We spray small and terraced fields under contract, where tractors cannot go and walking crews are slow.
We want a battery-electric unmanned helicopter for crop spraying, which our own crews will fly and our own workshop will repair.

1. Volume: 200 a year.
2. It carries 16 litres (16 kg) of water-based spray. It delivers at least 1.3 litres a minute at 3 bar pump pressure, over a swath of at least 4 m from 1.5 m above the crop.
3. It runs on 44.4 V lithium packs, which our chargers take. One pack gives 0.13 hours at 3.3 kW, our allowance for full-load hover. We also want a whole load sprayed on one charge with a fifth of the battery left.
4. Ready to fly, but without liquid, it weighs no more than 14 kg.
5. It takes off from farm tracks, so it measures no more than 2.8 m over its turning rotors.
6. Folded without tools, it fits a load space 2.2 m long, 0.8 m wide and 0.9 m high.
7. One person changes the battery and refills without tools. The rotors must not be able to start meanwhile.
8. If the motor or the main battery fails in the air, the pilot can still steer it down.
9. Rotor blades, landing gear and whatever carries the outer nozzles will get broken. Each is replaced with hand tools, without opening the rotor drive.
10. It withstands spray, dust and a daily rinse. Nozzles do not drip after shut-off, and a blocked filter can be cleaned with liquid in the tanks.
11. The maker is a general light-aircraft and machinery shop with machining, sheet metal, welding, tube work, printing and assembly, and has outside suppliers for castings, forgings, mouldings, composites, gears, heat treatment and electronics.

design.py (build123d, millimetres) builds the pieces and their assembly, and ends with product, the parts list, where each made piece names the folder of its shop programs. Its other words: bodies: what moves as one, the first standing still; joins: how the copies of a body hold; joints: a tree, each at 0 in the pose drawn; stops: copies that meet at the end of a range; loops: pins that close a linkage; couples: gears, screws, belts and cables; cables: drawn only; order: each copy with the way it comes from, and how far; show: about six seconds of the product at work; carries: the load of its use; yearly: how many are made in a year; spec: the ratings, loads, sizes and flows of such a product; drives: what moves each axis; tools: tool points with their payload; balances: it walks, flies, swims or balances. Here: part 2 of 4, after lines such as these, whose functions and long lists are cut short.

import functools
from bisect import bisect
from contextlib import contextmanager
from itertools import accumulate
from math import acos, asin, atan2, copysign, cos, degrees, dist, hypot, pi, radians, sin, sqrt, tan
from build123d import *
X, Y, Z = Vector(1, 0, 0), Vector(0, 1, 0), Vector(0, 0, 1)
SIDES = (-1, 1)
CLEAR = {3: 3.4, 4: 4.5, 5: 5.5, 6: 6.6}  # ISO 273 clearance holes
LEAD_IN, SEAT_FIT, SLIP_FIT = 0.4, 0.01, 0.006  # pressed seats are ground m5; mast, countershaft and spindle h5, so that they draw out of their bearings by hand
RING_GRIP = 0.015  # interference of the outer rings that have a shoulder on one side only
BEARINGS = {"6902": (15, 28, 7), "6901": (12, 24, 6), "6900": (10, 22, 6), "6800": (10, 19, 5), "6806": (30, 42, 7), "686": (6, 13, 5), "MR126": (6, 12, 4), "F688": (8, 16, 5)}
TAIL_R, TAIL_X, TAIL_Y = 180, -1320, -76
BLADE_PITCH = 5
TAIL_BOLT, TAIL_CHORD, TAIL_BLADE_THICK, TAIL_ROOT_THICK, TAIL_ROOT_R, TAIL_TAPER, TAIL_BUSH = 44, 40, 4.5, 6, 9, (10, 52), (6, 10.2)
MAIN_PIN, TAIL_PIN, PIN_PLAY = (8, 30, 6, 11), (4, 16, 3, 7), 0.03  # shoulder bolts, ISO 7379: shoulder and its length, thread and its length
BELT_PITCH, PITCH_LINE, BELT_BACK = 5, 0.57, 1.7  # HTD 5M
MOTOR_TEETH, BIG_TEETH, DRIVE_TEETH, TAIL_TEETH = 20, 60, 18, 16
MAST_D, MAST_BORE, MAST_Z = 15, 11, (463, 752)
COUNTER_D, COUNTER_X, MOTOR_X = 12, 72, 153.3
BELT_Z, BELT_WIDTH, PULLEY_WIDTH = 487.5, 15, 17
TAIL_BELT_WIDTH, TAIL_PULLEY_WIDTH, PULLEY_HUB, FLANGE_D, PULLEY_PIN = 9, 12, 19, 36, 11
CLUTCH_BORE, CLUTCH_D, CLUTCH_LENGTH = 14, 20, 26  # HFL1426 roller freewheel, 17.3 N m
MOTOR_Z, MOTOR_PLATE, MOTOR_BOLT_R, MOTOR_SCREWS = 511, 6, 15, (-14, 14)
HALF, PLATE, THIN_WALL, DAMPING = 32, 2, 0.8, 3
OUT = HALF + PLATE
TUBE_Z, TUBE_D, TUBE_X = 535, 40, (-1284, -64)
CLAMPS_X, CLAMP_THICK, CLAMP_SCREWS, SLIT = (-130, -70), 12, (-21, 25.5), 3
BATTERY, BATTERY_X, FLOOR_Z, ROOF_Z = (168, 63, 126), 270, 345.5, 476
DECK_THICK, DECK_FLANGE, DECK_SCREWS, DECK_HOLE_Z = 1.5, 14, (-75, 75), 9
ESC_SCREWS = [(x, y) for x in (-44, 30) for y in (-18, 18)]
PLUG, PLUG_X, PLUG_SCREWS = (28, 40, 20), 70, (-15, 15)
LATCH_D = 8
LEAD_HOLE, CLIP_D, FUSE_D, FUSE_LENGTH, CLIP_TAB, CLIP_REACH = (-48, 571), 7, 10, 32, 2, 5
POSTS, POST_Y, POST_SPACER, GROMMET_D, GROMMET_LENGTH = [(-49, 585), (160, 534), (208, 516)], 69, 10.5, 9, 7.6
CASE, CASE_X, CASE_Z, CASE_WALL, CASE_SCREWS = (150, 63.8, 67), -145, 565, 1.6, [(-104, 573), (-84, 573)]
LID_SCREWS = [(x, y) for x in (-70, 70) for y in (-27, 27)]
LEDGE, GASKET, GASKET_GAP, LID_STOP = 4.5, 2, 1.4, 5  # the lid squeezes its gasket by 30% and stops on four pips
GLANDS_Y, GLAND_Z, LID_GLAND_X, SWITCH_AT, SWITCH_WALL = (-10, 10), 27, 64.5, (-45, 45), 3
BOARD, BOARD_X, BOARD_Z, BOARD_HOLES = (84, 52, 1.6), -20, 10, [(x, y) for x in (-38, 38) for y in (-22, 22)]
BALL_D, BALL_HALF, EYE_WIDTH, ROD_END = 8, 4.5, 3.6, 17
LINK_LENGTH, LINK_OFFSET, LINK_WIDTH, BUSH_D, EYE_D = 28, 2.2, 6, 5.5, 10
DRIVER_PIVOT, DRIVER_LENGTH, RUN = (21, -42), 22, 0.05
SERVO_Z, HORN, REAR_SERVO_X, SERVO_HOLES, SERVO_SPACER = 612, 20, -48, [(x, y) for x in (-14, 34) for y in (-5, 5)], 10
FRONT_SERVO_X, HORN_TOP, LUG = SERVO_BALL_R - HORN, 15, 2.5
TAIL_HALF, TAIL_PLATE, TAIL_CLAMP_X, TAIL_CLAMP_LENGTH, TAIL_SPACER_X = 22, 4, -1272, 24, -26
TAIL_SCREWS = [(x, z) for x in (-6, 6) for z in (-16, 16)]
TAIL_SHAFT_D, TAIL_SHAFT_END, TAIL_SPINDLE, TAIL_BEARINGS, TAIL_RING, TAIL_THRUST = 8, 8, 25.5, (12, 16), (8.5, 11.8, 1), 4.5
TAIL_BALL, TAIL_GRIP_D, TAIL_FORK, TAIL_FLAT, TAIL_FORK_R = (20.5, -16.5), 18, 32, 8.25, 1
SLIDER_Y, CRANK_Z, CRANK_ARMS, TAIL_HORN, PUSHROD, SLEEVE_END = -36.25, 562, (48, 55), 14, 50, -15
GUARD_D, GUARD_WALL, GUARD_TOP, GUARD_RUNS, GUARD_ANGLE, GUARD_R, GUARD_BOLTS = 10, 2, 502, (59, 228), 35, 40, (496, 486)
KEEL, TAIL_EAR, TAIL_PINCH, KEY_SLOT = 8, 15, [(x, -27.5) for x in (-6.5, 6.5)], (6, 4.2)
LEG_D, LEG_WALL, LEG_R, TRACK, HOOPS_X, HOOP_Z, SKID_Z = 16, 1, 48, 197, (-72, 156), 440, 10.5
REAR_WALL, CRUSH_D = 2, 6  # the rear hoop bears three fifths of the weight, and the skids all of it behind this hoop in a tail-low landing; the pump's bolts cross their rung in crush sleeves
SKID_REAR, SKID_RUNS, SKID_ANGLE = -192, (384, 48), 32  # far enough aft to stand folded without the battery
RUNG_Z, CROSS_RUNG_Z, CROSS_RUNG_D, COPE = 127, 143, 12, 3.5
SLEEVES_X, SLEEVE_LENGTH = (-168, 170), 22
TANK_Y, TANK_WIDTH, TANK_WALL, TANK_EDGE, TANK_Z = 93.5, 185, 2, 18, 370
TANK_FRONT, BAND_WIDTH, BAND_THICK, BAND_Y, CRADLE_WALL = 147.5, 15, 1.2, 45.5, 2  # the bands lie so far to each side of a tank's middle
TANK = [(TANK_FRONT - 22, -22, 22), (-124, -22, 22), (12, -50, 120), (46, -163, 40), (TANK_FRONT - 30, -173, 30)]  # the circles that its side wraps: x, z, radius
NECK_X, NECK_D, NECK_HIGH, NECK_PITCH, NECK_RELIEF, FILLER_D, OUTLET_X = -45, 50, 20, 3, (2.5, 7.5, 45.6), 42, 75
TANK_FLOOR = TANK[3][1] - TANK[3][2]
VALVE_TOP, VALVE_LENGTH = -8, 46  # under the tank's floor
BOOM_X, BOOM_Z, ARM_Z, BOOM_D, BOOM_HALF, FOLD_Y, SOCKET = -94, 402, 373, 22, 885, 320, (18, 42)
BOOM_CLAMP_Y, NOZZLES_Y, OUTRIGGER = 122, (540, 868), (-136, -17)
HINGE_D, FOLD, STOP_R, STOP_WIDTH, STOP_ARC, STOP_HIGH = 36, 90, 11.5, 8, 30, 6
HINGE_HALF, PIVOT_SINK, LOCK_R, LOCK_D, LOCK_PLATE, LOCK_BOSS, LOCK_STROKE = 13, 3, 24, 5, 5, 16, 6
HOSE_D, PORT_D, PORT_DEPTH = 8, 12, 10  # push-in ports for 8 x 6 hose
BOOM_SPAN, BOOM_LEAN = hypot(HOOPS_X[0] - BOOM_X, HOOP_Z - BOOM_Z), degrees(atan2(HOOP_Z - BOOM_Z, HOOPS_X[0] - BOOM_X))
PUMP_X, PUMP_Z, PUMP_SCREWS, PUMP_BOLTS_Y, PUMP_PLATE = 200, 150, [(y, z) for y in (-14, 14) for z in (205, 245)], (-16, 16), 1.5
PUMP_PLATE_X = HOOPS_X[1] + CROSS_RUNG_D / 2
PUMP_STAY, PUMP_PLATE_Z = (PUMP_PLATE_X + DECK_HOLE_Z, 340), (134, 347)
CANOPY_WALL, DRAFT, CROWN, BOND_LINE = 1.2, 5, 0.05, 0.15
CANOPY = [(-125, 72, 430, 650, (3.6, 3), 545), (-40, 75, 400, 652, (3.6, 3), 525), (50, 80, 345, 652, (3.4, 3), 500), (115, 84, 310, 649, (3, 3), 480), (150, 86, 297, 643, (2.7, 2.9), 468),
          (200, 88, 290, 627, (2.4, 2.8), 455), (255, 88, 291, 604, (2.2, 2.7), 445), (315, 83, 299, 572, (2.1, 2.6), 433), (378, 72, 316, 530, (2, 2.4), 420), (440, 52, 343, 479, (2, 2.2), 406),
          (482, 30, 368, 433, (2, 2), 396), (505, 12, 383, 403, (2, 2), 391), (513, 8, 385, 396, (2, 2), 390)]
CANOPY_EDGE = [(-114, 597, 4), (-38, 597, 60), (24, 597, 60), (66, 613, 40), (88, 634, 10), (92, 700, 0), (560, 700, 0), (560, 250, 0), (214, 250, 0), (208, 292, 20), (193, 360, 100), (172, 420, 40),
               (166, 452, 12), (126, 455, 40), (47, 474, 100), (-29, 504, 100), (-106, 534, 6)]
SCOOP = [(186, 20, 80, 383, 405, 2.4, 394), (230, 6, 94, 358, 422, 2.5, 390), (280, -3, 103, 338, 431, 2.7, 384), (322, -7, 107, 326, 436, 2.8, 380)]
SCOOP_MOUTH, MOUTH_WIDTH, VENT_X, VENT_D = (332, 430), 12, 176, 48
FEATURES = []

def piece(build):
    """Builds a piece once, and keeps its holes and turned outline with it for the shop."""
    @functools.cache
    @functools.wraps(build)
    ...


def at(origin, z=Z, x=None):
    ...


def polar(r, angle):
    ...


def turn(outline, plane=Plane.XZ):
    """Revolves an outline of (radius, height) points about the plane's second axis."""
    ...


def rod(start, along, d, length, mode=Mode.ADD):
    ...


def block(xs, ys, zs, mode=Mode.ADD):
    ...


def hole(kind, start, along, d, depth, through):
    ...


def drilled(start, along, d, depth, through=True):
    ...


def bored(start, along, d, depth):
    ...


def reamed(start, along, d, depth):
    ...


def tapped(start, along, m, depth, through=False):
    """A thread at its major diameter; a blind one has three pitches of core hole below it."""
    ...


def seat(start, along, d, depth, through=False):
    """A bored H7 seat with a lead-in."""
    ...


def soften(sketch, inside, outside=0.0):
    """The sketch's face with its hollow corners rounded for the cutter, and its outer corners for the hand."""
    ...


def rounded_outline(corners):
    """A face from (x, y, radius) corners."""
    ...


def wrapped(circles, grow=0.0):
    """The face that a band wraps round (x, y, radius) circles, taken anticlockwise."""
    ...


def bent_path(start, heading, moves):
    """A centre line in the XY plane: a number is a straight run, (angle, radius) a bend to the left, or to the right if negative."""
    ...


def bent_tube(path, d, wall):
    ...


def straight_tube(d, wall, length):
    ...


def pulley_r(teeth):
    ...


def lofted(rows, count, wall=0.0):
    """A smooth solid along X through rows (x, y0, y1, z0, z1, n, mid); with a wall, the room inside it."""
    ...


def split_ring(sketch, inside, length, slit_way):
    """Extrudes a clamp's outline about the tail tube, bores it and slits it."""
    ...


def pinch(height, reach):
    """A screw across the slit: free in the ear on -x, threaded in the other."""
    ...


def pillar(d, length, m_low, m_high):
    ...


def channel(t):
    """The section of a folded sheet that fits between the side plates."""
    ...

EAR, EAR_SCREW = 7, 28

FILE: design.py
@piece
def make_tail_hook():
    with BuildPart() as hook:
        with BuildSketch():
            add(rounded_outline([(-5, 5, 3), (-4, -52, 2), (-22, -52, 2), (-26, -38, 1), (-31, -39, 1), (-26, -58, 5), (17, -58, 5), (21, -43, 1), (16, -42, 1), (13, -52, 2), (4, -52, 2), (5, 5, 3)]))
            Circle(CLEAR[3] / 2, mode=Mode.SUBTRACT)
        extrude(amount=PLATE)
    return hook.part


@piece
def make_tail_clamp():
    """Two screws of its own close the slit, which lies beside the solid keel that holds the guard."""
    keel, floor, half = GUARD_BOLTS[1] - 6 - TUBE_Z, GUARD_TOP - TUBE_Z, TAIL_CLAMP_LENGTH / 2
    with BuildPart() as clamp:
        with BuildSketch(mode=Mode.PRIVATE) as face:
            Rectangle(2 * TAIL_HALF, 45)
            Rectangle(2 * KEEL, -keel, align=(Align.CENTER, Align.MAX))
            with Locations((TAIL_EAR, 0)):
                Rectangle(TAIL_EAR - KEEL - SLIT, 32, align=(Align.MAX, Align.MAX))
            with Locations((KEEL, 0)):
                Rectangle(SLIT, 40, align=(Align.MIN, Align.MAX), mode=Mode.SUBTRACT)
        extrude(soften(face, 0, 1), half, both=True)
        fillet([e for e in clamp.edges().filter_by(Axis.Z) if abs(e.center().Y + 22.5) < 1e-3 and round(e.center().X, 3) in (-KEEL, TAIL_EAR)], 2.1)
        seat((0, 0, half), -Z, TUBE_D, 2 * half, True)
        drilled((0, keel, 0), Y, GUARD_D + 0.1, floor - keel, False)
        add(Solid.make_cone(GUARD_D / 2, 0, 3, Plane((0, floor, 0), z_dir=Y)), mode=Mode.SUBTRACT)  # the drill's point
        tapped((0, floor, 0), Y, 4, -floor - TUBE_D / 2 + 0.5, True)  # key screw
        for along, up in TAIL_PINCH:
            drilled((TAIL_EAR, up, along), -X, CLEAR[3], TAIL_EAR - KEEL - SLIT)
            tapped((-KEEL, up, along), X, 3, 2 * KEEL, True)
        for z in GUARD_BOLTS:
            drilled((-KEEL, z - TUBE_Z, 0), X, CLEAR[3], 2 * KEEL)
        for along, up in TAIL_SCREWS:
            for side in SIDES:
                tapped((side * TAIL_HALF, up, along), -side * X, 3, 12, True)
    return clamp.part


@piece
def make_tail_plate():
    front = TAIL_CLAMP_X - TAIL_X
    with BuildPart() as plate:
        with BuildSketch():
            add(rounded_outline([(TAIL_SPACER_X - 5, -5, 4), (0, -15, 30), (front - 14, -21, 20), (front + 11, -21, 3), (front + 11, 21, 3), (front - 14, 21, 20), (0, 15, 30), (TAIL_SPACER_X - 5, 5, 4)]))
            with Locations((24, 0)):
                Circle(8, mode=Mode.SUBTRACT)
        extrude(amount=TAIL_PLATE)
        seat((0, 0, TAIL_PLATE), -Z, BEARINGS["F688"][1] - RING_GRIP, TAIL_PLATE, True)
        for x, y in [(TAIL_SPACER_X - front, 0), *TAIL_SCREWS]:
            drilled((front + x, y, TAIL_PLATE), -Z, CLEAR[3], TAIL_PLATE)
    return plate.part


@piece
def make_tail_shaft():
    """z = 0 in the middle of the pulley."""
    r, low, high = (TAIL_SHAFT_D + SEAT_FIT) / 2, TAIL_Y - TAIL_SHAFT_END, TAIL_HALF + TAIL_PLATE
    with BuildPart() as shaft:
        turn([(0, low), (r - 0.4, low), (r, low + 0.4), (r, high - 0.4), (r - 0.4, high), (0, high)])
        reamed((0, -r, PULLEY_PIN), Y, 3, 2 * r)
        drilled((0, -r, TAIL_Y), Y, 3.1, 2 * r)
    return shaft.part


@piece
def make_tail_hub():
    r = BEARINGS["MR126"][0] / 2
    half = [(8, 8), (7, 9), (r + 0.9, 9), (r + 0.9, TAIL_BEARINGS[0]), (r, TAIL_BEARINGS[0]), (r, TAIL_SPINDLE - 0.3), (r - 0.3, TAIL_SPINDLE), (0, TAIL_SPINDLE)]
    with BuildPart() as hub:
        turn([(r, -z) for r, z in half[::-1]] + half)
        reamed((8, 0, 0), -X, TAIL_SHAFT_D, 16)
        drilled((0, -8, 0), Y, 3.1, 16)
        for side in SIDES:
            tapped((0, 0, side * TAIL_SPINDLE), -side * Z, 3, 8.5)
    return hub.part


@piece
def make_tail_grip():
    root, end, lug = 10, TAIL_BOLT + 7, TAIL_BALL[0] - BALL_HALF
    with BuildPart() as grip:
        rod((root, 0, 0), X, TAIL_GRIP_D, end - root)
        with BuildSketch(Plane.YZ.offset(root), mode=Mode.PRIVATE) as lever:
            Circle(TAIL_GRIP_D / 2)
            add(wrapped([(0, 0, 6), (TAIL_BALL[1], 0, 4)]))
        extrude(soften(lever, 4.2), lug - root)
        with BuildSketch(Plane.XZ):
            with Locations((end, 0)):
                RectangleRounded(2 * (end - TAIL_FORK), TAIL_ROOT_THICK, TAIL_FORK_R)
            with Locations((end, TAIL_FLAT + 5), (end, -TAIL_FLAT - 5)):
                RectangleRounded(2 * (end - TAIL_FORK), 10, TAIL_FORK_R)
        extrude(amount=TAIL_GRIP_D, both=True, mode=Mode.SUBTRACT)
        seat((end, 0, 0), -X, BEARINGS["MR126"][1], end - TAIL_BEARINGS[0])
        drilled((root, 0, 0), X, 9.5, TAIL_BEARINGS[0] - root)
        tapped((root, TAIL_BALL[1], 0), X, 3, lug - root, True)
        reamed((TAIL_BOLT, 0, TAIL_FLAT), -Z, TAIL_PIN[0], 2 * TAIL_FLAT)
    return grip.part


# The slider's pieces: z = 0 on the tail blades' axis, the tail case toward -z
TAIL_BALL_AT = Vector(TAIL_BALL[0], *polar(TAIL_BALL[1], -BLADE_PITCH))
BRIDGE_Z = TAIL_BALL_AT.Z - LINK_LENGTH
SLIDER_Z = TAIL_Y - SLIDER_Y
SLIDER_BEARING_Z = SLIDER_Z - 1.75


@piece
def make_slider_sleeve():
    bore, r, top = TAIL_SHAFT_D / 2 + 0.03, BEARINGS["6800"][0] / 2, SLEEVE_END - SLIDER_BEARING_Z
    with BuildPart() as sleeve:
        turn([(bore, -1), (6.3, -1), (6.3, 0), (r, 0), (r, top - 0.3), (r - 0.3, top), (bore, top)])
    return sleeve.part


@piece
def make_pitch_bridge():
    pin, face = TAIL_BALL[0] + LINK_OFFSET, TAIL_BALL_AT.Y + LINK_WIDTH / 2 + RUN
    half = [(pin - 3.8, face, 1), (pin + 3.8, face, 1), (pin + 3.8, face + 9, 3), (10, 1, 5.5), (4, 8.5, 6), (-6, 8.5, 10)]
    with BuildPart() as bridge:
        with BuildSketch():
            add(rounded_outline(half + [(-x, -y, r) for x, y, r in half]))
        extrude(amount=4, both=True)
        rod((0, 0, -4), -Z, 12.8, BRIDGE_Z - 4 - SLIDER_BEARING_Z - 5)
        seat((0, 0, 4), -Z, BEARINGS["6800"][0] - 0.05, BRIDGE_Z + 4 - SLIDER_BEARING_Z - 5, True)
        for side in SIDES:
            tapped((side * pin, side * face, 0), side * Y, 3, 10.5, True)
    return bridge.part


@piece
def make_slider_ring():
    reach = CRANK_Z - BALL_HALF - TUBE_Z
    with BuildPart() as ring:
        with BuildSketch(mode=Mode.PRIVATE) as plan:
            Circle(12)
            Rectangle(2 * reach, 7)
        extrude(soften(plan, 4.2, 0.8), 3.25, both=True)
        seat((0, 0, 3.25), -Z, BEARINGS["6800"][1] - RING_GRIP, BEARINGS["6800"][2])
        bored((0, 0, 3.25), -Z, 16.5, 6.5)
        for side in SIDES:
            tapped((side * reach, 0, 0), -side * X, 3, 6)
    return ring.part


def crank_arm(plan):
    """An arm of the fork that pushes the slider from above and below, so that it doesn't cock; z = 0 at its ball."""
    low, top = -EYE_WIDTH / 2, LINK_WIDTH - EYE_WIDTH / 2
    extrude(soften(plan, 5.5), LINK_WIDTH)
    block((-60, -32), (-8, 8), (-low, 8), Mode.SUBTRACT)
    reamed((0, 0, top), -Z, BUSH_D, LINK_WIDTH)
    drilled((-CRANK_ARMS[0] / 2, 0, top), -Z, CLEAR[3], LINK_WIDTH)


@piece
def make_bellcrank():
    with BuildPart() as crank:
        with BuildSketch(Plane.XY.offset(-EYE_WIDTH / 2), mode=Mode.PRIVATE) as plan:
            add(wrapped([(-CRANK_ARMS[0], 0, 3.5), (0, 0, 4.5)]))
            add(wrapped([(0, CRANK_ARMS[1], 3.8), (0, 0, 4.5)]))
            with Locations((-CRANK_ARMS[0], 0)):
                Circle(6.5)
        crank_arm(plan)
        reamed((-CRANK_ARMS[0], 0, EYE_WIDTH / 2), -Z, EYE_D, EYE_WIDTH)  # for the bush in which the slider's upper ball rides
        tapped((0, CRANK_ARMS[1], LINK_WIDTH - EYE_WIDTH / 2), -Z, 3, LINK_WIDTH, True)
    return crank.part


@piece
def make_fork_arm():
    """The slider's lower ball rides in its hard-anodised slot"""
    with BuildPart() as arm:
        with BuildSketch(Plane.XY.offset(-EYE_WIDTH / 2), mode=Mode.PRIVATE) as plan:
            add(wrapped([(-CRANK_ARMS[0], 0, 3.5), (0, 0, 4.5)]))
            with Locations((-CRANK_ARMS[0], 0)):
                SlotCenterToCenter(2, 13)
                SlotCenterToCenter(2, BALL_D + 0.1, mode=Mode.SUBTRACT)
        crank_arm(plan)
    return arm.part


@piece
def make_fork_pillar():
    return pillar(7, 2 * (CRANK_Z - TUBE_Z) - EYE_WIDTH, 3, 3)


POST_TOP, POST_DEEP = CRANK_Z - EYE_WIDTH / 2 - RUN - TUBE_Z, 14


@piece
def make_crank_post():
    with BuildPart() as post:
        with BuildSketch():
            add(rounded_outline([(-10.5, 11.5, 3), (10.5, 11.5, 3), (10.5, 20, 3), (4, POST_TOP, 1), (-4, POST_TOP, 1), (-10.5, 20, 3)]))
        extrude(amount=POST_DEEP)
        for x, y in TAIL_SCREWS[1::2]:
            drilled((x, y, POST_DEEP), -Z, CLEAR[3], POST_DEEP)
        tapped((0, POST_TOP, -SLIDER_Y - TAIL_HALF - TAIL_PLATE), -Y, 3, 6)
    return post.part


TAIL_SERVO = Vector(TAIL_CLAMP_X + PUSHROD, SLIDER_Y + CRANK_ARMS[1] + TAIL_HORN, CRANK_Z - EYE_WIDTH / 2 + LINK_WIDTH - HORN_TOP)


@piece
def make_servo_clamp():
    shelf = TAIL_SERVO.Z - LUG - TUBE_Z
    with BuildPart() as clamp:
        with BuildSketch(mode=Mode.PRIVATE) as face:
            Circle(23)
            Rectangle(2 * EAR, 32, align=(Align.CENTER, Align.MIN))
            with Locations((TAIL_SERVO.Y + 9, shelf)):
                Rectangle(30, 7, align=(Align.MAX, Align.MAX))
        split_ring(face, 2.1, 7.6, 1)
        pinch(EAR_SCREW, EAR)
        for dy in (-5, 5):
            tapped((TAIL_SERVO.Y + dy, shelf, 0), -Y, 3, 7.5, True)
    return clamp.part


GUARD_MOVES = [GUARD_RUNS[0], (-GUARD_ANGLE, GUARD_R), GUARD_RUNS[1]]


@piece
def make_tail_guard():
    with BuildPart() as guard:
        bent_tube(bent_path((0, 0), -90, GUARD_MOVES), GUARD_D, GUARD_WALL)
        for z in GUARD_BOLTS:
            drilled((0, z - GUARD_TOP, GUARD_D / 2), -Z, CLEAR[3], GUARD_D)
    return guard.part


# Landing gear
HOOP_LEG = HOOP_Z - SKID_Z - COPE - LEG_R
HOOP_MOVES = [HOOP_LEG, (-90, LEG_R), 2 * (TRACK - LEG_R), (-90, LEG_R), HOOP_LEG]
SKID_MOVES = [SKID_RUNS[0], (SKID_ANGLE, LEG_R), SKID_RUNS[1]]


def hoop(wall, bolts):
    """Drawn flat: x across the aircraft, y up from the middle of its top bar, z forward."""
    with BuildPart() as bow:
        bent_tube(bent_path((-TRACK, -LEG_R - HOOP_LEG), 90, HOOP_MOVES), LEG_D, wall)
        for side in SIDES:
            hole("cope", (side * TRACK, SKID_Z - HOOP_Z, LEG_D / 2), -Z, LEG_D, LEG_D, True)
        for y, angle, d in bolts:
            way = Vector(0, sin(radians(angle)), cos(radians(angle)))
            drilled(Vector(y, 0, 0) + way * LEG_D / 2, -way, d, LEG_D)
    return bow.part


@piece
def make_front_hoop():
    return hoop(LEG_WALL, [])


@piece
def make_rear_hoop():
    return hoop(REAR_WALL, [(side * BOOM_CLAMP_Y, BOOM_LEAN + 90, CLEAR[4]) for side in SIDES])


@piece
def make_skid():
    with BuildPart() as skid:
        bent_tube(bent_path((0, 0), 0, SKID_MOVES), LEG_D, REAR_WALL)
    return skid.part


def rung(d, span, cope):
    """Both ends are notched to the legs, which run along y."""
    add(Pos(0, 0, cope - span / 2) * straight_tube(d, LEG_WALL, span - 2 * cope))
    for side in SIDES:
        hole("cope", (0, d / 2, side * span / 2), -Y, LEG_D, d, True)


@piece
def make_side_rung():
    with BuildPart() as tube:
        rung(LEG_D, HOOPS_X[1] - HOOPS_X[0], COPE)
    return tube.part


@piece
def make_cross_rung():
    with BuildPart() as tube:
        rung(CROSS_RUNG_D, 2 * TRACK, 5)
        for z in PUMP_BOLTS_Y:
            drilled((CROSS_RUNG_D / 2, 0, z), -X, CRUSH_D + 0.1, CROSS_RUNG_D)
    return tube.part


@piece
def make_skid_sleeve():
    return straight_tube(2 * SKID_Z, SKID_Z - LEG_D / 2, SLEEVE_LENGTH)


# Spray system
def tank_body(wall):
    """The tank's outside, or the room in it; z = 0 is its top."""
    with BuildPart(mode=Mode.PRIVATE) as shell:
        extrude(Plane.XZ * wrapped(TANK, -wall), TANK_WIDTH / 2 - wall, both=True)
        fillet([e for f in shell.faces().filter_by(Axis.Y) for e in f.edges()], TANK_EDGE - wall)
    return shell.part


@piece
def make_tank():
    with BuildPart() as tank:
        add(tank_body(0))
        add(tank_body(TANK_WALL), mode=Mode.SUBTRACT)
        drilled((NECK_X, 0, 0), -Z, FILLER_D, 4)
        drilled((OUTLET_X, 0, TANK_FLOOR), Z, 12, 4)
    return tank.part


@piece
def make_tank_neck():
    """Spin-welded into the tank's top; M50 x 3 for the cap."""
    r, spigot, bore, (flange, start, relief) = NECK_D / 2, FILLER_D / 2 - 0.05, FILLER_D / 2 - 3, NECK_RELIEF
    with BuildPart() as neck:
        turn([(bore, -2), (spigot - 0.4, -2), (spigot, -1.6), (spigot, 0), (r + 3, 0), (r + 3, flange), (relief / 2, flange), (relief / 2, start), (r, start), (r, NECK_HIGH - 2), (r - 2, NECK_HIGH), (bore, NECK_HIGH)])
    return neck.part


@piece
def make_tank_outlet():
    """Spin-welded into the tank's floor; its stem goes into the valve's push-in port for 8 hose."""
    r, end = HOSE_D / 2, VALVE_TOP - PORT_DEPTH
    with BuildPart() as outlet:
        turn([(2, end), (r - 0.5, end), (r, end + 1), (r, VALVE_TOP + 2), (7, VALVE_TOP + 2), (7, -3), (11, -3), (11, 0), (5.95, 0), (5.95, 1.6), (5.5, 2), (2, 2)])
    return outlet.part


@piece
def make_tank_cradle():
    """Snaps up between the hoops, under each band, which pulls the tank against its sole and front lip; its tongue bears on the filler neck. Drawn flat, y = 0 on the tank's top"""
    (rear, front), high, t, half = HOOPS_X, HOOP_Z - TANK_Z, CRADLE_WALL, BAND_WIDTH / 2
    back, lip, jaw = rear - LEG_D / 2, TANK[0][1] + 6, high + 3.4
    with BuildSketch(mode=Mode.PRIVATE) as side:
        add(rounded_outline([(back, 0, 1), (TANK[0][0], 0, 0), (TANK[0][0], lip, 0), (TANK_FRONT + 2, lip, 1), (front + 5, high - 10, 3), (front + 5, high, 0), (front, jaw, 0), (front - 15, jaw, 2),
                             (front - 28, 12, 20), (rear + 20, 12, 20), (rear + 15, jaw, 2), (rear, jaw, 0), (back + 3, high, 0), (back, high - 10, 3)]))
        add(wrapped(TANK), mode=Mode.SUBTRACT)
        with Locations((rear, high), (front, high)):
            Circle(LEG_D / 2, mode=Mode.SUBTRACT)
    pocket = offset(offset(side.sketch, -t - 1, mode=Mode.PRIVATE), 1, mode=Mode.PRIVATE)
    with BuildPart() as cradle:
        extrude(side.sketch, half, both=True, taper=1)
        for face in SIDES:
            extrude(Pos(0, 0, face * half) * pocket, half - t / 2, -Z * face, taper=1, mode=Mode.SUBTRACT)
        with BuildSketch():
            with Locations((NECK_X, t / 2)):
                Rectangle(16, t)
        extrude(amount=BAND_Y - NECK_D / 2 - 3.3, both=True, taper=1)
    return cradle.part


@piece
def make_pump_plate():
    """A channel from the cross rung up to the side plates; z = 0 is its back"""
    (low, high), t = (z - CROSS_RUNG_Z for z in PUMP_PLATE_Z), PUMP_PLATE
    with BuildPart() as plate:
        extrude(Plane.XZ.offset(-high) * channel(t), high - low, -Y)
        rod((-HALF, PUMP_STAY[1] - CROSS_RUNG_Z, DECK_HOLE_Z), X, CLEAR[3], 2 * HALF, Mode.SUBTRACT)
        extrude(pump_cutouts(), t, mode=Mode.SUBTRACT)
    return plate.part


def pump_cutouts():
    with BuildSketch(mode=Mode.PRIVATE) as cutouts:
        with Locations(*[(y, 0) for y in PUMP_BOLTS_Y], *[(y, z - CROSS_RUNG_Z) for y, z in PUMP_SCREWS]):
            Circle(CLEAR[4] / 2)
        for middle, length in ((31, 40), (152, 76)):
            with Locations((0, middle)):
                RectangleRounded(42, length, 8)
    return cutouts.sketch


@piece
def make_centre_tube():
    return straight_tube(BOOM_D, THIN_WALL, 2 * (FOLD_Y - SOCKET[0]))


@piece
def make_spray_arm():
    return straight_tube(BOOM_D, THIN_WALL, BOOM_HALF - 3 - FOLD_Y - SOCKET[0])


@piece
def make_boom_clamp():
    """Half of the clamp between the boom, at the origin, and the rear hoop."""
    with BuildPart() as clamp:
        with BuildSketch():
            add(rounded_outline([(-14, 0.8, 0), (BOOM_SPAN + 12, 0.8, 0), (BOOM_SPAN + 12, 15, 7.5), (-14, 15, 12)]))
            Circle(BOOM_D / 2, mode=Mode.SUBTRACT)
            with Locations((BOOM_SPAN, 0)):
                Circle(LEG_D / 2, mode=Mode.SUBTRACT)
        extrude(amount=9, both=True)
        rod((BOOM_SPAN / 2 - 3, 0, 0), Y, CLEAR[5], 15, Mode.SUBTRACT)
        rod((BOOM_SPAN, 0, 0), Y, CLEAR[4], 15, Mode.SUBTRACT)
    return clamp.part


def stop_arcs(middle, span, width):
    """Two opposite arcs round the hinge's bolt."""
    with BuildSketch(mode=Mode.PRIVATE) as arcs:
        for turned in (middle, middle + 180):
            SlotArc(Edge.make_three_point_arc(*[polar(STOP_R, turned + k * span / 2) for k in (-1, 0, 1)]), width)
    return arcs.sketch


@piece
def make_hinge_head():
    """On the centre tube, which comes from +y; the knuckle's lugs run in the arcs underneath, and its plunger locks in the holes of the flange."""
    r, half, flange = HINGE_D / 2, HINGE_HALF, LOCK_R + 6
    with BuildPart() as head:
        with BuildSketch(mode=Mode.PRIVATE) as plan:
            Circle(r)
            Rectangle(28, SOCKET[1], align=(Align.CENTER, Align.MIN))
        extrude(soften(plan, 6.5), half, both=True)
        block((-r, r), (-r, SOCKET[0] - 3), (0, half), Mode.SUBTRACT)
        with BuildSketch(Plane.XY.offset(-half), mode=Mode.PRIVATE) as plate:
            Circle(flange)
            with Locations((0, 6)):
                Rectangle(2 * flange, flange, align=(Align.CENTER, Align.MIN), mode=Mode.SUBTRACT)
            Circle(r)
            Rectangle(28, SOCKET[1], align=(Align.CENTER, Align.MIN))
        extrude(soften(plate, 6.5, 1), LOCK_PLATE)
        extrude(Pos(0, 0, -half) * stop_arcs(0, FOLD + STOP_ARC - 1.5, STOP_WIDTH + 0.4), STOP_HIGH + 0.5, Z, mode=Mode.SUBTRACT)
        seat((0, SOCKET[1], 0), -Y, BOOM_D + 0.1, SOCKET[1] - SOCKET[0])
        seat((0, 0, -half), Z, MAIN_PIN[0], PIVOT_SINK)
        tapped((0, 0, 0), -Z, MAIN_PIN[2], half - PIVOT_SINK, True)
        for angle in (0, -FOLD, -2 * FOLD):
            drilled((*polar(LOCK_R, angle), -half), Z, LOCK_D + 0.1, LOCK_PLATE)
    return head.part


def knuckle(side):
    """The arm leaves toward -y. The plunger holds 50 N at the arm's tip with 60 MPa of shear; two lugs stop the arm at its holes."""
    top, lock = BOOM_Z - HINGE_HALF - ARM_Z, -side * LOCK_R
    bolt_seat = top + PIVOT_SINK - MAIN_PIN[1] + 0.1
    with BuildPart() as body:
        rod((0, 0, -13), Z, 28, top + 13)
        rod((0, 0, top), -Z, HINGE_D, 8)
        rod((0, -4, 0), -Y, 24, SOCKET[0] - 4)
        rod((0, 3 - SOCKET[0], 0), -Y, 29, SOCKET[1] - SOCKET[0] + 3)
        extrude(Pos(0, 0, top) * wrapped([(0, 0, 12), (lock, 0, 10)]), LOCK_BOSS, -Z)
        rod((0, -SOCKET[0], 0), -Y, BOOM_D + 0.3, SOCKET[1], Mode.SUBTRACT)
        extrude(Pos(0, 0, top) * stop_arcs(-side * FOLD / 2, STOP_ARC, STOP_WIDTH), STOP_HIGH, Z)
        rod((0, 0, bolt_seat), -Z, 14, 5, Mode.SUBTRACT)
        reamed((0, 0, top), -Z, MAIN_PIN[0], top - bolt_seat)
        rod((lock, 0, top), -Z, 8.3, LOCK_BOSS, Mode.SUBTRACT)
        with BuildSketch(Plane.XY.offset(top)):
            with Locations((lock, 0)):
                RegularPolygon(6.65, 6, major_radius=False, rotation=30)  # trap for the plunger's nut
        extrude(amount=-LOCK_PLATE, mode=Mode.SUBTRACT)
    return body.part


@piece
def make_knuckle_left():
    return knuckle(1)


@piece
def make_knuckle_right():
    return knuckle(-1)


@piece
def make_nozzle_outrigger():
    """Holds the middle nozzle clear of the tanks, and its fan clear of the skids"""
    with BuildPart() as arm:
        with BuildSketch():
            add(wrapped([(0, 0, 15), (*OUTRIGGER, BOOM_D / 2)]))
            Rectangle(12, 25, align=(Align.CENTER, Align.MIN))
            Circle(BOOM_D / 2, mode=Mode.SUBTRACT)
            Rectangle(2, 25, align=(Align.CENTER, Align.MIN), mode=Mode.SUBTRACT)
            add(wrapped([(OUTRIGGER[0] * 0.36, OUTRIGGER[1] * 0.36, 8), (OUTRIGGER[0] * 0.7, OUTRIGGER[1] * 0.7, 7)]), mode=Mode.SUBTRACT)
        extrude(amount=12)
        rod(OUTRIGGER, -Z, BOOM_D, 26)
        rod((*OUTRIGGER, 12), -Z, BOOM_D - 6, 38, Mode.SUBTRACT)
        rod((-6, 20, 6), X, CLEAR[3], 12, Mode.SUBTRACT)
    return arm.part


# Electronics and canopy
def case_mouth():
    """The opening inside the gasket's ledge, clear of the lid's screws."""
    x, y = CASE[0] / 2 - LEDGE, CASE[1] / 2 - LEDGE
    corner = [(x, y - 5.5, 1), (x - 6, y - 5.5, 3), (x - 6, y, 1)]
    half = corner + [(-u, v, r) for u, v, r in corner[::-1]]
    return rounded_outline(half + [(-u, -v, r) for u, v, r in half])


@piece
def make_control_case():
    """Closed against spray: a gasket under the lid, a grommet round each lead, and one drain hole underneath."""
    (length, width, _), wall, rim_z = CASE, CASE_WALL, CASE[2] - GASKET_GAP
    with BuildPart() as case:
        with BuildSketch():
            RectangleRounded(length, width, 3)
        extrude(amount=rim_z)
        with BuildSketch(Plane.XY.offset(wall)):
            RectangleRounded(length - 2 * wall, width - 2 * wall, 1.5)
        extrude(amount=rim_z - 2 * wall, mode=Mode.SUBTRACT)
        extrude(Pos(0, 0, rim_z) * case_mouth(), -2 * wall, mode=Mode.SUBTRACT)
        for side in SIDES:
            block((-length / 2 + 3, 3), sorted((side * (width / 2 - wall), side * width / 2)), (-11, 0))  # skirts over the tube
        for x in (-70, -10):
            block((x - 1, x + 1), (-width / 2, width / 2), (-11, 0))
        rod((-length, 0, TUBE_Z - CASE_Z), X, TUBE_D, 2 * length, Mode.SUBTRACT)
        for x, y in LID_SCREWS:
            rod((x, y, rim_z), -Z, 7.6, 14)
            rod((x, y, rim_z), Z, LID_STOP, GASKET_GAP)
            drilled((x, y, CASE[2]), -Z, 2.3, 10, False)
        for x, y in BOARD_HOLES:
            rod((BOARD_X + x, y, wall), Z, 7, BOARD_Z - wall)
            drilled((BOARD_X + x, y, BOARD_Z), -Z, 2.3, BOARD_Z - wall, False)
        for x, z in CASE_SCREWS:
            for side in SIDES:
                block((x - CASE_X - 4, x - CASE_X + 4), sorted((side * 22, side * 31)), (wall, z - CASE_Z + 4))
                drilled((x - CASE_X, side * width / 2, z - CASE_Z), -side * Y, 2.3, 8.6, False)
        rod((-length / 2 + 10, 0, 0), Z, 2, wall, Mode.SUBTRACT)
        for y in GLANDS_Y:
            rod((length / 2, y, GLAND_Z), -X, 16, 2.5)
            rod((length / 2, y, GLAND_Z), -X, GROMMET_D, 2.5, Mode.SUBTRACT)
        rod((SWITCH_AT[0], width / 2, SWITCH_AT[1]), -Y, 18, SWITCH_WALL)
        rod((SWITCH_AT[0], width / 2, SWITCH_AT[1]), -Y, 6.4, SWITCH_WALL, Mode.SUBTRACT)
    return case.part


@piece
def make_lid_gasket():
    with BuildPart() as gasket:
        with BuildSketch():
            RectangleRounded(*CASE[:2], 3)
            add(case_mouth(), mode=Mode.SUBTRACT)
            with Locations(*LID_SCREWS):
                Circle(LID_STOP / 2 + 0.1, mode=Mode.SUBTRACT)
        extrude(amount=GASKET)
    return gasket.part


@piece
def make_case_lid():
    with BuildPart() as lid:
        with BuildSketch():
            RectangleRounded(*CASE[:2], 3)
            with Locations(*LID_SCREWS):
                Circle(CLEAR[3] / 2, mode=Mode.SUBTRACT)
            with Locations(*[(LID_GLAND_X, y) for y in GLANDS_Y]):
                Circle(GROMMET_D / 2, mode=Mode.SUBTRACT)
        extrude(amount=PLATE)
    return lid.part


@piece
def make_spray_board():
    """Makes 12 V from the battery and switches the pump"""
    with BuildPart() as board:
        with BuildSketch():
            Rectangle(*BOARD[:2])
            with Locations(*BOARD_HOLES):
                Circle(1.6, mode=Mode.SUBTRACT)
        extrude(amount=BOARD[2])
    return board.part


@piece
def make_damping_pad():
    with BuildPart() as pad:
        with BuildSketch():
            RectangleRounded(90, 44, 4)
        extrude(amount=DAMPING)
    return pad.part

@functools.cache
def canopy_body(wall):
    """The outside of the canopy's left half with its air scoop, or the room so far inside it."""
    rows = [(x, -half, half, low, high, n, mid) for x, half, low, high, n, mid in CANOPY]
    back, tip = CANOPY[0][0] + 1, CANOPY[-1][0] + 1
    with BuildPart(mode=Mode.PRIVATE) as body:
        add(lofted(SCOOP, 10, wall))
        split(bisect_by=Plane((SCOOP[-1][0] - 1.2 * wall - 0.1, 56, 0), z_dir=polar(-1, DRAFT)))
        skin = lofted(rows, 36, wall).split(Plane((CANOPY[-1][0] - 0.5 - wall, 0, 0), z_dir=-X))
        add(skin.fillet(3 - wall, skin.faces().sort_by(Axis.X)[-1].edges()))
        extrude(Face(Wire.make_polygon([(back, BOND_LINE / 2), (tip, BOND_LINE / 2), (tip, 110), (back + 110 * tan(radians(DRAFT)), 110)])), 700, Z, mode=Mode.INTERSECT)
    return body.part


@piece
def make_canopy_left():
    with BuildPart() as half:
        extrude(Plane.XZ * rounded_outline(CANOPY_EDGE), 150, both=True)
        add(canopy_body(0), mode=Mode.INTERSECT)
        add(canopy_body(CANOPY_WALL), mode=Mode.SUBTRACT)
        with BuildSketch(Plane.XZ):
            with Locations((SCOOP[-1][0], sum(SCOOP_MOUTH) / 2)):
                SlotCenterToCenter(SCOOP_MOUTH[1] - SCOOP_MOUTH[0], MOUTH_WIDTH, rotation=90)
        extrude(amount=-150, mode=Mode.SUBTRACT)
        for x, z in POSTS:
            drilled((x, 90, z), -Y, GROMMET_D, 22)
        drilled((VENT_X, 0, 655), -Z, VENT_D, 45)
    return half.part


@piece
def make_canopy_right():
    half = mirror(make_canopy_left(), Plane.XZ)
    FEATURES[:] = [{**h, **{k: Vector(h[k].X, -h[k].Y, h[k].Z) for k in ("at", "along")}} for h in make_canopy_left().holes]
    return half


@piece
def make_canopy_shoe():
    """Slides onto a post's end from the front, and carries the canopy while its screws are out; z = 0 on that end"""
    with BuildPart() as shoe:
        turn([(2.1, -5), (7, -5), (7, 2), (4, 4), (4, POST_SPACER), (2.1, POST_SPACER)])
        with BuildSketch():
            add(wrapped([(0, 0, 4.2), (-12, 0, 6)]))
        extrude(amount=-5, mode=Mode.SUBTRACT)
    return shoe.part


# Bought parts, to their catalogue sizes
@piece
def make_screw(kind, m, length):
    """ISO 4762 cap, ISO 7380 button or ISO 4026 set screw, or a pan-head tapping screw."""
    r, tip = m / 2, 0.12 * m
    head_r, high = {3: 2.75, 4: 3.5, 5: 4.25, 6: 5}.get(m, 2.75), m
    head = [(head_r, 0), (head_r, 0.9 * m), (head_r - 0.08 * m, m)]
    if kind != "ISO4762":
        head_r, high = 0.95 * m, 0.55 * m if kind == "ISO7380" else 2.4
        head = [(head_r, 0), (head_r, 0.15 * high), (0.85 * head_r, 0.5 * high), (0.5 * head_r, high)]
    if kind == "ISO4026":
        head, high = [], 0
    point = [(0.3, -length), (r, 2.3 - length)] if kind == "TAPPING" else [(r - tip, -length), (r, tip - length)]
    with BuildPart() as screw:
        turn([(0, -length), *point, (r, 0), *head, (0, high)])
        with BuildSketch(Plane.XY.offset(high)):
            RegularPolygon(m * (0.45 if kind == "ISO4762" else 0.32), 6)
        extrude(amount=-0.42 * m, mode=Mode.SUBTRACT)
    return screw.part


@piece
def make_locknut(m):
    flats, body, high = {3: (5.5, 2.4, 4), 4: (7, 3.2, 5), 5: (8, 4.7, 6.2), 6: (10, 5.2, 7)}[m]
    with BuildPart() as nut:
        with BuildSketch():
            RegularPolygon(flats / 2, 6, major_radius=False)
        extrude(amount=body)
        rod((0, 0, 0), Z, 0.94 * flats, high)
        rod((0, 0, 0), Z, m, high, Mode.SUBTRACT)
    return nut.part


@piece
def make_jam_nut(m):
    """ISO 4035"""
    with BuildPart() as nut:
        with BuildSketch():
            RegularPolygon({3: 5.5, 8: 13}[m] / 2, 6, major_radius=False)
            Circle(m / 2, mode=Mode.SUBTRACT)
        extrude(amount=m / 2)
    return nut.part


@piece
def make_ring(bore, d, high):
    return straight_tube(d, (d - bore) / 2, high)


@piece
def make_pin(d, low, high):
    with BuildPart() as pin:
        turn([(0, low), (0.4 * d, low), (d / 2, low + 0.1 * d), (d / 2, high - 0.1 * d), (0.4 * d, high), (0, high)])
    return pin.part


def race_d(size):
    bore, outside, _ = BEARINGS[size]
    return bore + 0.32 * (outside - bore)


def ball_track(size, play):
    """The groove in an inner ring, or with play the balls that run in it."""
    r, middle = race_d(size) / 2 + play, BEARINGS[size][2] / 2
    return [(r, middle - 0.6), (r - 0.4, middle), (r, middle + 0.6)]


@piece
def make_inner_ring(size):
    bore, _, width = BEARINGS[size]
    with BuildPart() as ring:
        turn([(bore / 2, 0), (race_d(size) / 2, 0), *ball_track(size, 0), (race_d(size) / 2, width), (bore / 2, width)])
    return ring.part


@piece
def make_outer_ring(size):
    """With the balls and seals; an F688 has a flange at z = 0."""
    _, d, width = BEARINGS[size]
    r, bore = d / 2, race_d(size) / 2 + 0.04
    low = [(r + 1, 0), (r + 1, 1), (r, 1)] if size[0] == "F" else [(r - 0.3, 0), (r, 0.3)]
    with BuildPart() as ring:
        turn([(bore, 0), *low, (r, width - 0.3), (r - 0.3, width), (bore, width), *ball_track(size, 0.04)[::-1]])
    return ring.part


@piece
def make_shoulder_screw():
    with BuildPart() as screw:
        turn([(0, -5), (1.2, -5), (1.5, -4.7), (1.5, 0), (1.98, 0), (1.98, LINK_WIDTH + 2 * RUN), (3.5, LINK_WIDTH + 2 * RUN), (3.5, 8.6), (0, 8.6)])
        with BuildSketch(Plane.XY.offset(8.6)):
            RegularPolygon(1.4, 6)
        extrude(amount=-1.6, mode=Mode.SUBTRACT)
    return screw.part


@piece
def make_shoulder_bolt(d, length, m, threaded):
    """ISO 7379"""
    r, head, high, end = (d - PIN_PLAY) / 2, {4: 3.5, 8: 6.5}[d], {4: 3, 8: 5.5}[d], -length - threaded
    with BuildPart() as bolt:
        turn([(0, end), (0.4 * m, end), (m / 2, end + 0.1 * m), (m / 2, -length), (r - 0.2, -length), (r, 0.2 - length), (r, 0), (head, 0), (head, high - 0.4), (head - 0.4, high), (0, high)])
        with BuildSketch(Plane.XY.offset(high)):
            RegularPolygon(d / 4, 6, major_radius=False)
        extrude(amount=-0.6 * high, mode=Mode.SUBTRACT)
    return bolt.part


@piece
def make_freewheel():
    r, bore = CLUTCH_D / 2, CLUTCH_BORE / 2 - 0.02
    with BuildPart() as clutch:
        turn([(bore + 0.5, 0), (r, 0), (r, CLUTCH_LENGTH), (bore + 0.6, CLUTCH_LENGTH), (bore, CLUTCH_LENGTH - 0.6), (bore, 0.5)])
    return clutch.part


@piece
def make_link_ball():
    with BuildPart() as ball:
        Sphere(BALL_D / 2)
        rod((0, 0, -BALL_HALF), Z, 4.6, 2 * BALL_HALF)
        rod((0, 0, -BALL_HALF), Z, 3.05, 2 * BALL_HALF, Mode.SUBTRACT)
    return ball.part


@piece
def make_ball_race(d, ball, width):
    with BuildPart() as race:
        Cylinder(d / 2, width)
        Sphere(ball / 2 + 0.03, mode=Mode.SUBTRACT)
    return race.part


@piece
def make_rod_end():
    with BuildPart() as end:
        Cylinder(5.8, EYE_WIDTH)
        block((4, 8), (-2.2, 2.2), (-1.5, 1.5))
        rod((7, 0, 0), X, 5.4, ROD_END - 7)
        Sphere(BALL_D / 2 + 0.03, mode=Mode.SUBTRACT)
        rod((ROD_END, 0, 0), -X, 3, 9.4, Mode.SUBTRACT)
    return end.part


@piece
def make_swash_ball():
    with BuildPart() as ball:
        Sphere(11)
        Cylinder(12, 12, mode=Mode.INTERSECT)
        Cylinder(MAST_D / 2, 12, mode=Mode.SUBTRACT)
    return ball.part


@piece
def make_servo_case():
    """Standard case 40 x 20 x 38, holes 48 x 10; z = 0 on the lugs, the output on the z axis."""
    with BuildPart() as case:
        with BuildSketch(Plane.XY.offset(-29)):
            with Locations((10, 0)):
                RectangleRounded(40, 20, 1.5)
        extrude(amount=38)
        block((-17.5, 37.5), (-9, 9), (-LUG, 0))
        for x, y in SERVO_HOLES:
            rod((x, y, 0), -Z, CLEAR[3], LUG, Mode.SUBTRACT)
        rod((0, 0, 9), -Z, 6.06, 8, Mode.SUBTRACT)
    return case.part


@piece
def make_servo_horn(length):
    with BuildPart() as horn:
        extrude(Pos(0, 0, HORN_TOP - 4) * wrapped([(0, 0, 5.5), (length, 0, 3.6)]), 4)
        rod((0, 0, 1.05), Z, 6, HORN_TOP - 2)
        rod((length, 0, HORN_TOP), -Z, 3, 4, Mode.SUBTRACT)
    return horn.part


MOTOR_D, MOTOR_HIGH, MOTOR_SHAFT = 56.7, 73.5, 39


@piece
def make_motor_stator():
    with BuildPart() as stator:
        turn([(3.03, 0), (MOTOR_D / 2, 0), (MOTOR_D / 2, 12), (24.5, 12), (24.5, 58), (3.03, 58)])
        for k in range(4):
            rod(polar(MOTOR_BOLT_R, 45 + 90 * k), Z, 4, 8, Mode.SUBTRACT)
    return stator.part


@piece
def make_motor_rotor():
    r = MOTOR_D / 2
    with BuildPart() as rotor:
        turn([(0, -MOTOR_SHAFT), (2.6, -MOTOR_SHAFT), (3, 0.4 - MOTOR_SHAFT), (3, 58.05), (6, 58.05), (6, 63), (25, 63), (25, 12.6), (r, 12.6), (r, 66), (r - 5, MOTOR_HIGH), (0, MOTOR_HIGH)])
        for k in range(6):
            rod((*polar(16, 60 * k), 60), Z, 10, 20, Mode.SUBTRACT)  # fan
        block((2.5, 4), (-3, 3), (-14, -7), Mode.SUBTRACT)  # flat for the set screw
    return rotor.part


@piece
def make_motor_belt():
    wheels = [(0, 0, pulley_r(BIG_TEETH)), (MOTOR_X - COUNTER_X, 0, pulley_r(MOTOR_TEETH))]
    with BuildPart() as belt:
        extrude(wrapped(wheels, BELT_BACK) - wrapped(wheels, 0.02), BELT_WIDTH / 2, both=True)
    return belt.part


@piece
def make_tail_belt():
    """From the countershaft, at the origin, to the tail with a quarter twist; its left run becomes the upper one."""
    span, radii = COUNTER_X - TAIL_X, [pulley_r(teeth) + 0.02 + BELT_BACK / 2 for teeth in (DRIVE_TEETH, TAIL_TEETH)]

    def across(share, side):
        twist = 90 * min(max((share - 0.02) / 0.96, 0), 1)
        centre = (-span * share, side * radii[0] * (1 - twist / 90), side * radii[1] * twist / 90)
        return at(centre, X, (0, *polar(1, twist))) * Face.make_rect(BELT_BACK, TAIL_BELT_WIDTH)
    with BuildPart() as belt:
        for side in SIDES:
            loft([across(share, side) for share in (0, 0.02, 0.26, 0.5, 0.74, 0.98, 1)], ruled=True)
        revolve(across(0, -1), Axis.Z, 180)
        revolve(across(1, 1), Axis((-span, 0, 0), -Y), 180)
    return belt.part


@piece
def make_box(length, width, high, r=3):
    with BuildPart() as box:
        with BuildSketch():
            RectangleRounded(length, width, r)
        extrude(amount=high)
    return box.part


@piece
def make_battery():
    length, _, _ = BATTERY
    with BuildPart() as pack:
        add(make_box(*BATTERY))
        with BuildSketch(Plane.XZ):
            with Locations((length / 2 + 12, 26)):
                SlotOverall(36, 24)  # webbing loop to pull it by
                SlotOverall(33, 21, mode=Mode.SUBTRACT)
        extrude(amount=10, both=True)
    return pack.part


@piece
def make_power_plug():
    with BuildPart() as plug:
        add(make_box(*PLUG))
        for y in PLUG_SCREWS:
            rod((0, y, 0), Z, 3, 7, Mode.SUBTRACT)
    return plug.part


@piece
def make_arming_switch():
    """z = 0 on the outside of the wall."""
    with BuildPart() as switch:
        turn([(0, -SWITCH_WALL), (3, -SWITCH_WALL), (3, 5), (1.35, 5), (1.65, 13.5), (0, 14.8)])
        block((-6.5, 6.5), (-4, 4), (-13, -SWITCH_WALL))
        block((-5, 5), (-0.4, 0.4), (-18, -13))
    return switch.part


@piece
def make_switch_nut():
    with BuildPart() as nut:
        with BuildSketch():
            RegularPolygon(5, 6, major_radius=False)
            Circle(3, mode=Mode.SUBTRACT)
        extrude(amount=3)
    return nut.part


@piece
def make_clip(d):
    """A P-clip; its screw is on the z axis, and its loop runs along x."""
    centre = (CLIP_REACH + d / 2, d / 2 + 1)
    with BuildPart() as clip:
        block((-4.5, 4.5), (-4, centre[0]), (0, CLIP_TAB))
        rod((-4.5, *centre), X, d + 2.1, 9)
        block((-5, 5), (-5, 20), (-1, 0), Mode.SUBTRACT)
        rod((-4.5, *centre), X, d - 0.05, 9, Mode.SUBTRACT)
        rod((0, 0, 0), Z, CLEAR[3], CLIP_TAB, Mode.SUBTRACT)
    return clip.part


@piece
def make_speed_controller():
    with BuildPart() as unit:
        block((-56, 42), (-24, 24), (0, 26))
        for y in range(-22, 23, 11):
            block((-50, 36), (y - 1.5, y + 1.5), (26, 35))
        for x, y in ESC_SCREWS:
            rod((x, y, 0), Z, 3, 7, Mode.SUBTRACT)
    return unit.part


@piece
def make_autopilot():
    with BuildPart() as unit:
        with BuildSketch():
            RectangleRounded(98, 50, 4)
        extrude(amount=30)
        block((49, 60), (-22, 22), (3, 25))  # keyed plugs
    return unit.part


@piece
def make_case_strap():
    """Round tail tube, control case and autopilot."""
    low, half = CASE_Z - 11 - TUBE_Z, CASE[1] / 2
    lid = CASE_Z + CASE[2] + PLATE - TUBE_Z
    corners = [(0, 0, TUBE_D / 2), (half, low, 0.01), (half, lid, 0.01), (25, lid + 33, 0.01), (-25, lid + 33, 0.01), (-half, lid, 0.01), (-half, low, 0.01)]
    corners = [(x - copysign(0.1, x) * (r < 1), y, 0.12 if r < 1 else r) for x, y, r in corners]
    with BuildPart() as strap:
        extrude(wrapped(corners, 1.2) - wrapped(corners), 8, both=True)
    return strap.part


BOOM_LEADS = {"tail servo": (-80, 4), "satellite antenna": (62, 2.5), "compass": (145, 2.5)}  # where each lies on the tail tube under a tie, and its diameter


def lead_on_tube(name):
    angle, d = BOOM_LEADS[name]
    return (*polar((TUBE_D + d) / 2, angle), d / 2)


@piece
def make_cable_tie(over):
    """Round the tail tube and its leads, and round the compass if it goes over it; its tail stands up."""
    tube, (servo_lead, antenna_lead, compass_lead) = (0, 0, TUBE_D / 2), map(lead_on_tube, BOOM_LEADS)
    corners = [tube, antenna_lead, *([(-TUBE_D / 2 - 11.9, 19.9, 0.15), (-TUBE_D / 2 - 11.9, -1.9, 0.15)] if over else [tube, compass_lead]), tube, servo_lead]
    with BuildPart() as tie:
        extrude(wrapped(corners, 1.2) - wrapped(corners), 3.5, both=True)
        block((-4, 2), (TUBE_D / 2 + 0.4, TUBE_D / 2 + (16 if over else 5)), (-4, 4))
    return tie.part


@piece
def make_tank_band():
    """Round the tank and over both hoops, with its buckle on top."""
    high = HOOP_Z - TANK_Z
    circles = [*[(x, high, LEG_D / 2) for x in HOOPS_X[::-1]], *TANK[1:]]
    with BuildPart() as band:
        extrude(wrapped(circles, BAND_THICK) - wrapped(circles), BAND_WIDTH / 2, both=True)
        block((30, 62), (high + LEG_D / 2 - 3, high + LEG_D / 2 + 6), (-10, 10))
    return band.part


@piece
def make_latch_pin():
    """Its two balls stand out behind the far plate, and sink when the button is pressed."""
    r, grip = (LATCH_D - 0.06) / 2, 2 * OUT
    with BuildPart() as pin:
        turn([(0, -grip - 8), (r - 1, -grip - 8), (r, -grip - 6.5), (r, 0), (6, 0), (6, 3), (4.5, 6), (4.5, 13), (10, 17), (10, 20), (3.5, 20), (3.5, 24), (0, 24)])
        with Locations(*[(side * (r - 0.9), 0, -grip - 1.3) for side in SIDES]):
            Sphere(1.5)
    return pin.part


@piece
def make_canopy_screw(length):
    """DIN 653 M4"""
    with BuildPart() as screw:
        turn([(0, -length), (1.5, -length), (2, 0.5 - length), (2, 0), (7.6, 0), (8, 0.4), (8, 3.1), (7.6, 3.5), (0, 3.5)])
    return screw.part


@piece
def make_tube_plug(d, wall, head_d=0, high=3):
    bore, r = d / 2 - wall, (head_d or d) / 2
    with BuildPart() as plug:
        turn([(0, -10), (bore - 0.5, -10), (bore + 0.25, -9), (bore + 0.25, 0), (r, 0), (r, high - 1.5), (r - 2, high), (0, high)])
    return plug.part


@piece
def make_grommet():
    """Its bore grips a lead of 4, or keeps a canopy screw that is undone."""
    waist, bore, end = GROMMET_D / 2 + 0.04, 1.9, GROMMET_LENGTH
    with BuildPart() as grommet:
        turn([(bore, 0), (5, 0), (5.8, 2.5), (waist, 2.5), (waist, end - 2.5), (7, end - 2.5), (6.5, end), (bore, end)])
    return grommet.part


@piece
def make_tank_cap():
    r = NECK_D / 2
    with BuildPart() as cap:
        turn([(0.75, 0), (r, 0), (r, -15), (r + 4, -15), (r + 4, 1.5), (r + 2.5, 3), (0.75, 3)])
        for k in range(12):
            rod((*polar(r + 4, 30 * k), -15), Z, 4, 16)
    return cap.part


@piece
def make_valve_body():
    """Push-in ports on the z axis, the plug along x; two lugs stop the lever."""
    end = VALVE_LENGTH / 2
    with BuildPart() as body:
        rod((0, 0, -end), Z, 14, VALVE_LENGTH)
        rod((-8, 0, 0), X, 19, 17.5)
        block((6, 14), (-6, -3), (-9, -5))
        block((6, 14), (5, 9), (3, 6))
        for side in SIDES:
            rod((0, 0, side * end), -side * Z, HOSE_D - 0.04, PORT_DEPTH, Mode.SUBTRACT)
        rod((0, 0, -end), Z, 4, VALVE_LENGTH, Mode.SUBTRACT)
        rod((-6, 0, 0), X, 10, 16, Mode.SUBTRACT)
    return body.part


@piece
def make_valve_lever():
    with BuildPart() as lever:
        rod((-5.97, 0, 0), X, 9.94, 20)
        block((10, 14), (-3, 3), (-22, 0))
        rod((0, 0, -6), Z, 4, 12, Mode.SUBTRACT)
    return lever.part


PUMP_FOOT = PUMP_PLATE_X + PUMP_PLATE - PUMP_X


@piece
def make_pump():
    """Motor above, diaphragm head, pressure switch below; z = 0 under the head."""
    with BuildPart() as pump:
        turn([(0, -36), (14, -36), (19, -30), (19, -2), (25, 0), (25, 44), (27, 44), (27, 130), (24, 134), (0, 134)])
        block((PUMP_FOOT, -15), (-21, 21), (47, 103))
        for z in (11, 29):
            rod((0, 0, z), -Y, PORT_D, 38)
            rod((0, -38, z), Y, HOSE_D, PORT_DEPTH, Mode.SUBTRACT)
            rod((0, -38, z), Y, 4, 27, Mode.SUBTRACT)
        rod((0, 0, 20), Y, 18, 28)
        rod((0, 28, 20), -Y, 12, 9, Mode.SUBTRACT)
        rod((0, 20, 20), -Y, 4, 22, Mode.SUBTRACT)
        rod((0, -12, 9), Z, 5, 22, Mode.SUBTRACT)
        rod((0, 0, 20), -Y, 4, 12, Mode.SUBTRACT)
        for y, z in PUMP_SCREWS:
            rod((PUMP_FOOT, y, z - PUMP_Z), X, 4, 10, Mode.SUBTRACT)
    return pump.part


@piece
def make_strainer():
    with BuildPart() as strainer:
        turn([(2, -8), (6, -8), (6, 0), (11, 0), (11, 24), (12.5, 24), (12.5, 31), (0, 31), (0, 23), (8, 23), (8, 3), (2, 3)])
        for z in (7, 19):
            rod((9, 0, z), X, 6.6, 14)
            rod((7, 0, z), X, 4, 16, Mode.SUBTRACT)
    return strainer.part


NOZZLE_PORT, NOZZLE_DROP = (-21, -8), 78


@piece
def make_nozzle_body():
    """Clamps on a 22 tube along y; push-in ports aft, anti-drip valve in front."""
    with BuildPart() as body:
        turn([(0, -NOZZLE_DROP - 8), (8, -NOZZLE_DROP - 8), (8, -NOZZLE_DROP), (11.5, -NOZZLE_DROP), (11.5, -48), (14, -42), (14, -12), (0, -12)])
        rod((0, -12, 0), Y, 33, 24)
        block((10, 25), (-6, 6), (-6, 6))
        rod((0, 0, -42), (1, 0, -0.6), 19, 22)
        block((-26, -8), (-6, 6), (-20, -3))
        rod((NOZZLE_PORT[0], -16, NOZZLE_PORT[1]), Y, PORT_D, 32)
        for side in SIDES:
            rod((NOZZLE_PORT[0], side * 16, NOZZLE_PORT[1]), -side * Y, HOSE_D, PORT_DEPTH, Mode.SUBTRACT)
        rod((0, -20, 0), Y, BOOM_D, 40, Mode.SUBTRACT)
        block((0, 26), (-20, 20), (-1, 1), Mode.SUBTRACT)
        rod((20.5, 0, -7), Z, CLEAR[3], 14, Mode.SUBTRACT)
        rod((NOZZLE_PORT[0], -16, NOZZLE_PORT[1]), Y, 4, 32, Mode.SUBTRACT)
        rod((NOZZLE_PORT[0], 0, NOZZLE_PORT[1]), (0.6, 0, -0.5), 3, 28, Mode.SUBTRACT)
        rod((0, 0, -22), -Z, 5, NOZZLE_DROP, Mode.SUBTRACT)
    return body.part


@piece
def make_nozzle_tip():
    with BuildPart() as tip:
        turn([(8, 0), (8, -9), (0.5, -12), (0.5, -24), (6, -24), (7, -19), (12, -17), (12, 0)])
        for side in SIDES:
            block(sorted((side * 11, side * 16)), (-1.5, 1.5), (-15, -2))
    return tip.part


@piece
def make_blanking_plug():
    r = HOSE_D / 2
    with BuildPart() as plug:
        turn([(0, -PORT_DEPTH), (r - 0.5, -PORT_DEPTH), (r, 0.5 - PORT_DEPTH), (r, 2), (r + 1, 2), (r + 1, 4), (0, 4)])
    return plug.part


@piece
def make_plunger_body():
    """z = 0 on the face that it is screwed against."""
    bore = LOCK_D / 2 + 0.03
    with BuildPart() as body:
        with BuildSketch():
            RegularPolygon(5, 6, major_radius=False)
        extrude(amount=-12)
        rod((0, 0, 0), Z, 8, LOCK_BOSS - 1)
        rod((0, 0, -12), Z, 2 * bore, LOCK_BOSS + 12, Mode.SUBTRACT)
        rod((0, 0, -10), Z, 7, LOCK_STROKE + 2, Mode.SUBTRACT)
    return body.part


@piece
def make_plunger_pin():
    r, tip = LOCK_D / 2, LOCK_BOSS + LOCK_PLATE
    with BuildPart() as pin:
        turn([(0, -34), (8, -34), (10.5, -31), (10.5, -26), (6, -21), (6, -12.5), (r, -12.5), (r, LOCK_STROKE - 10), (3.4, LOCK_STROKE - 10), (3.4, LOCK_STROKE - 8), (r, LOCK_STROKE - 8),
              (r, tip - 0.6), (r - 0.6, tip), (0, tip)])
    return pin.part


# Where every copy goes, what holds it, and the order in which it is fitted
# Socket screws are class 12.9; those without a locknut go in with medium threadlocker, and the outer rings of bearings, like both of the swashplate's, with retaining compound.
PLACES, BODIES, JOINS, JOINTS, LOOPS, STOPS, STEPS = {}, {"frame": []}, [], [], [], [], [[]]


def copy(name, place, body="frame"):
    PLACES.setdefault(name, []).append(place)
    BODIES.setdefault(body, []).append(label := f"{name}-{len(PLACES[name])}")
    return label


def copies(name, shape):
    return [place * shape for place in PLACES[name]]


def upright(angle):
    return Vector(cos(radians(angle)), 0, sin(radians(angle)))


def way(place, local=Z):
    return (place * Pos(local)).position - place.position


def point(place, *local):
    return (place * Pos(*local)).position


def fit(labels, come=None, travel=0.0, **words):
    STEPS[-1].append({"put": [labels] if isinstance(labels, str) else list(labels), **({"from": Vector(come).normalized(), "travel": travel} if come else {}), **words})


def put(name, place, body="frame", come=None, travel=0.0, join=None, **words):
    label = copy(name, place, body)
    fit(label, come, travel, **words)
    if join:
        JOINS.append([label, *join])
    return label


@contextmanager
def group(name, come=None, travel=0.0, **words):
    """What is fitted inside is built aside, and then goes on as one."""
    STEPS.append([])
    yield
    steps = STEPS.pop()
    STEPS[-1].append({"group": name, "steps": steps})
    fit("@" + name, come, travel, **words)


SCREW_NAMES = {"ISO4762": "Cap screw", "ISO7380": "Button screw", "ISO4026": "Set screw", "TAPPING": "Tapping screw"}
SCREWS = {}


def screws(m, length, heads, out, body="frame", kind="ISO4762", grip=None, nut_from=None):
    """Screws whose heads bear at these points and face out; with a grip, a locknut sits so far behind each."""
    size = f"{'' if kind == 'TAPPING' else 'M'}{m}x{length}"
    SCREWS[name := f"{SCREW_NAMES[kind]} {size}"] = f"{kind} {size}"
    labels = [copy(name, at(p, out), body) for p in heads]
    fit(labels, out, length + 2)
    if grip:
        SCREWS[f"Locknut M{m}"] = f"ISO10511 M{m}"
        nuts, run = [copy(f"Locknut M{m}", at(Vector(p) - out * grip, -out), body) for p in heads], length - grip + 0.5
        if nut_from:
            fit(nuts, path=[-out * run, nut_from])
        else:
            fit(nuts, -out, run)
    return labels


def pair(first, second, place, bodies, come=None, travel=0.0):
    """The fixed and the moving part of one bought unit."""
    labels = [copy(name, place, body) for name, body in zip((first, second), bodies)]
    fit(labels, come, travel)
    return labels


def bearing(size, place, bodies, housing, come, travel=12):
    outer, inner = pair(f"Bearing {size} outer", f"Bearing {size} inner", place, bodies, come, travel)
    JOINS.append([outer, housing, "press"])
    return inner


def pressed(shaft, *rings):
    JOINS.extend([ring, shaft, "press"] for ring in rings)


def joint(name, kind, on, moves, centre, axis, span=None, **words):
    JOINTS.append({"name": name, "type": kind, "on": on, "moves": moves, "at": Vector(centre), "axis": Vector(axis), **({"range": span} if span else {}), **words})


def ball_loop(first, second, centre):
    LOOPS.append({"between": [first, second], "at": Vector(centre), "axis": Z, "type": "ball"})


def ball_screw(centre, out, body):
    screws(3, 14, [centre + out * BALL_HALF], out, body)
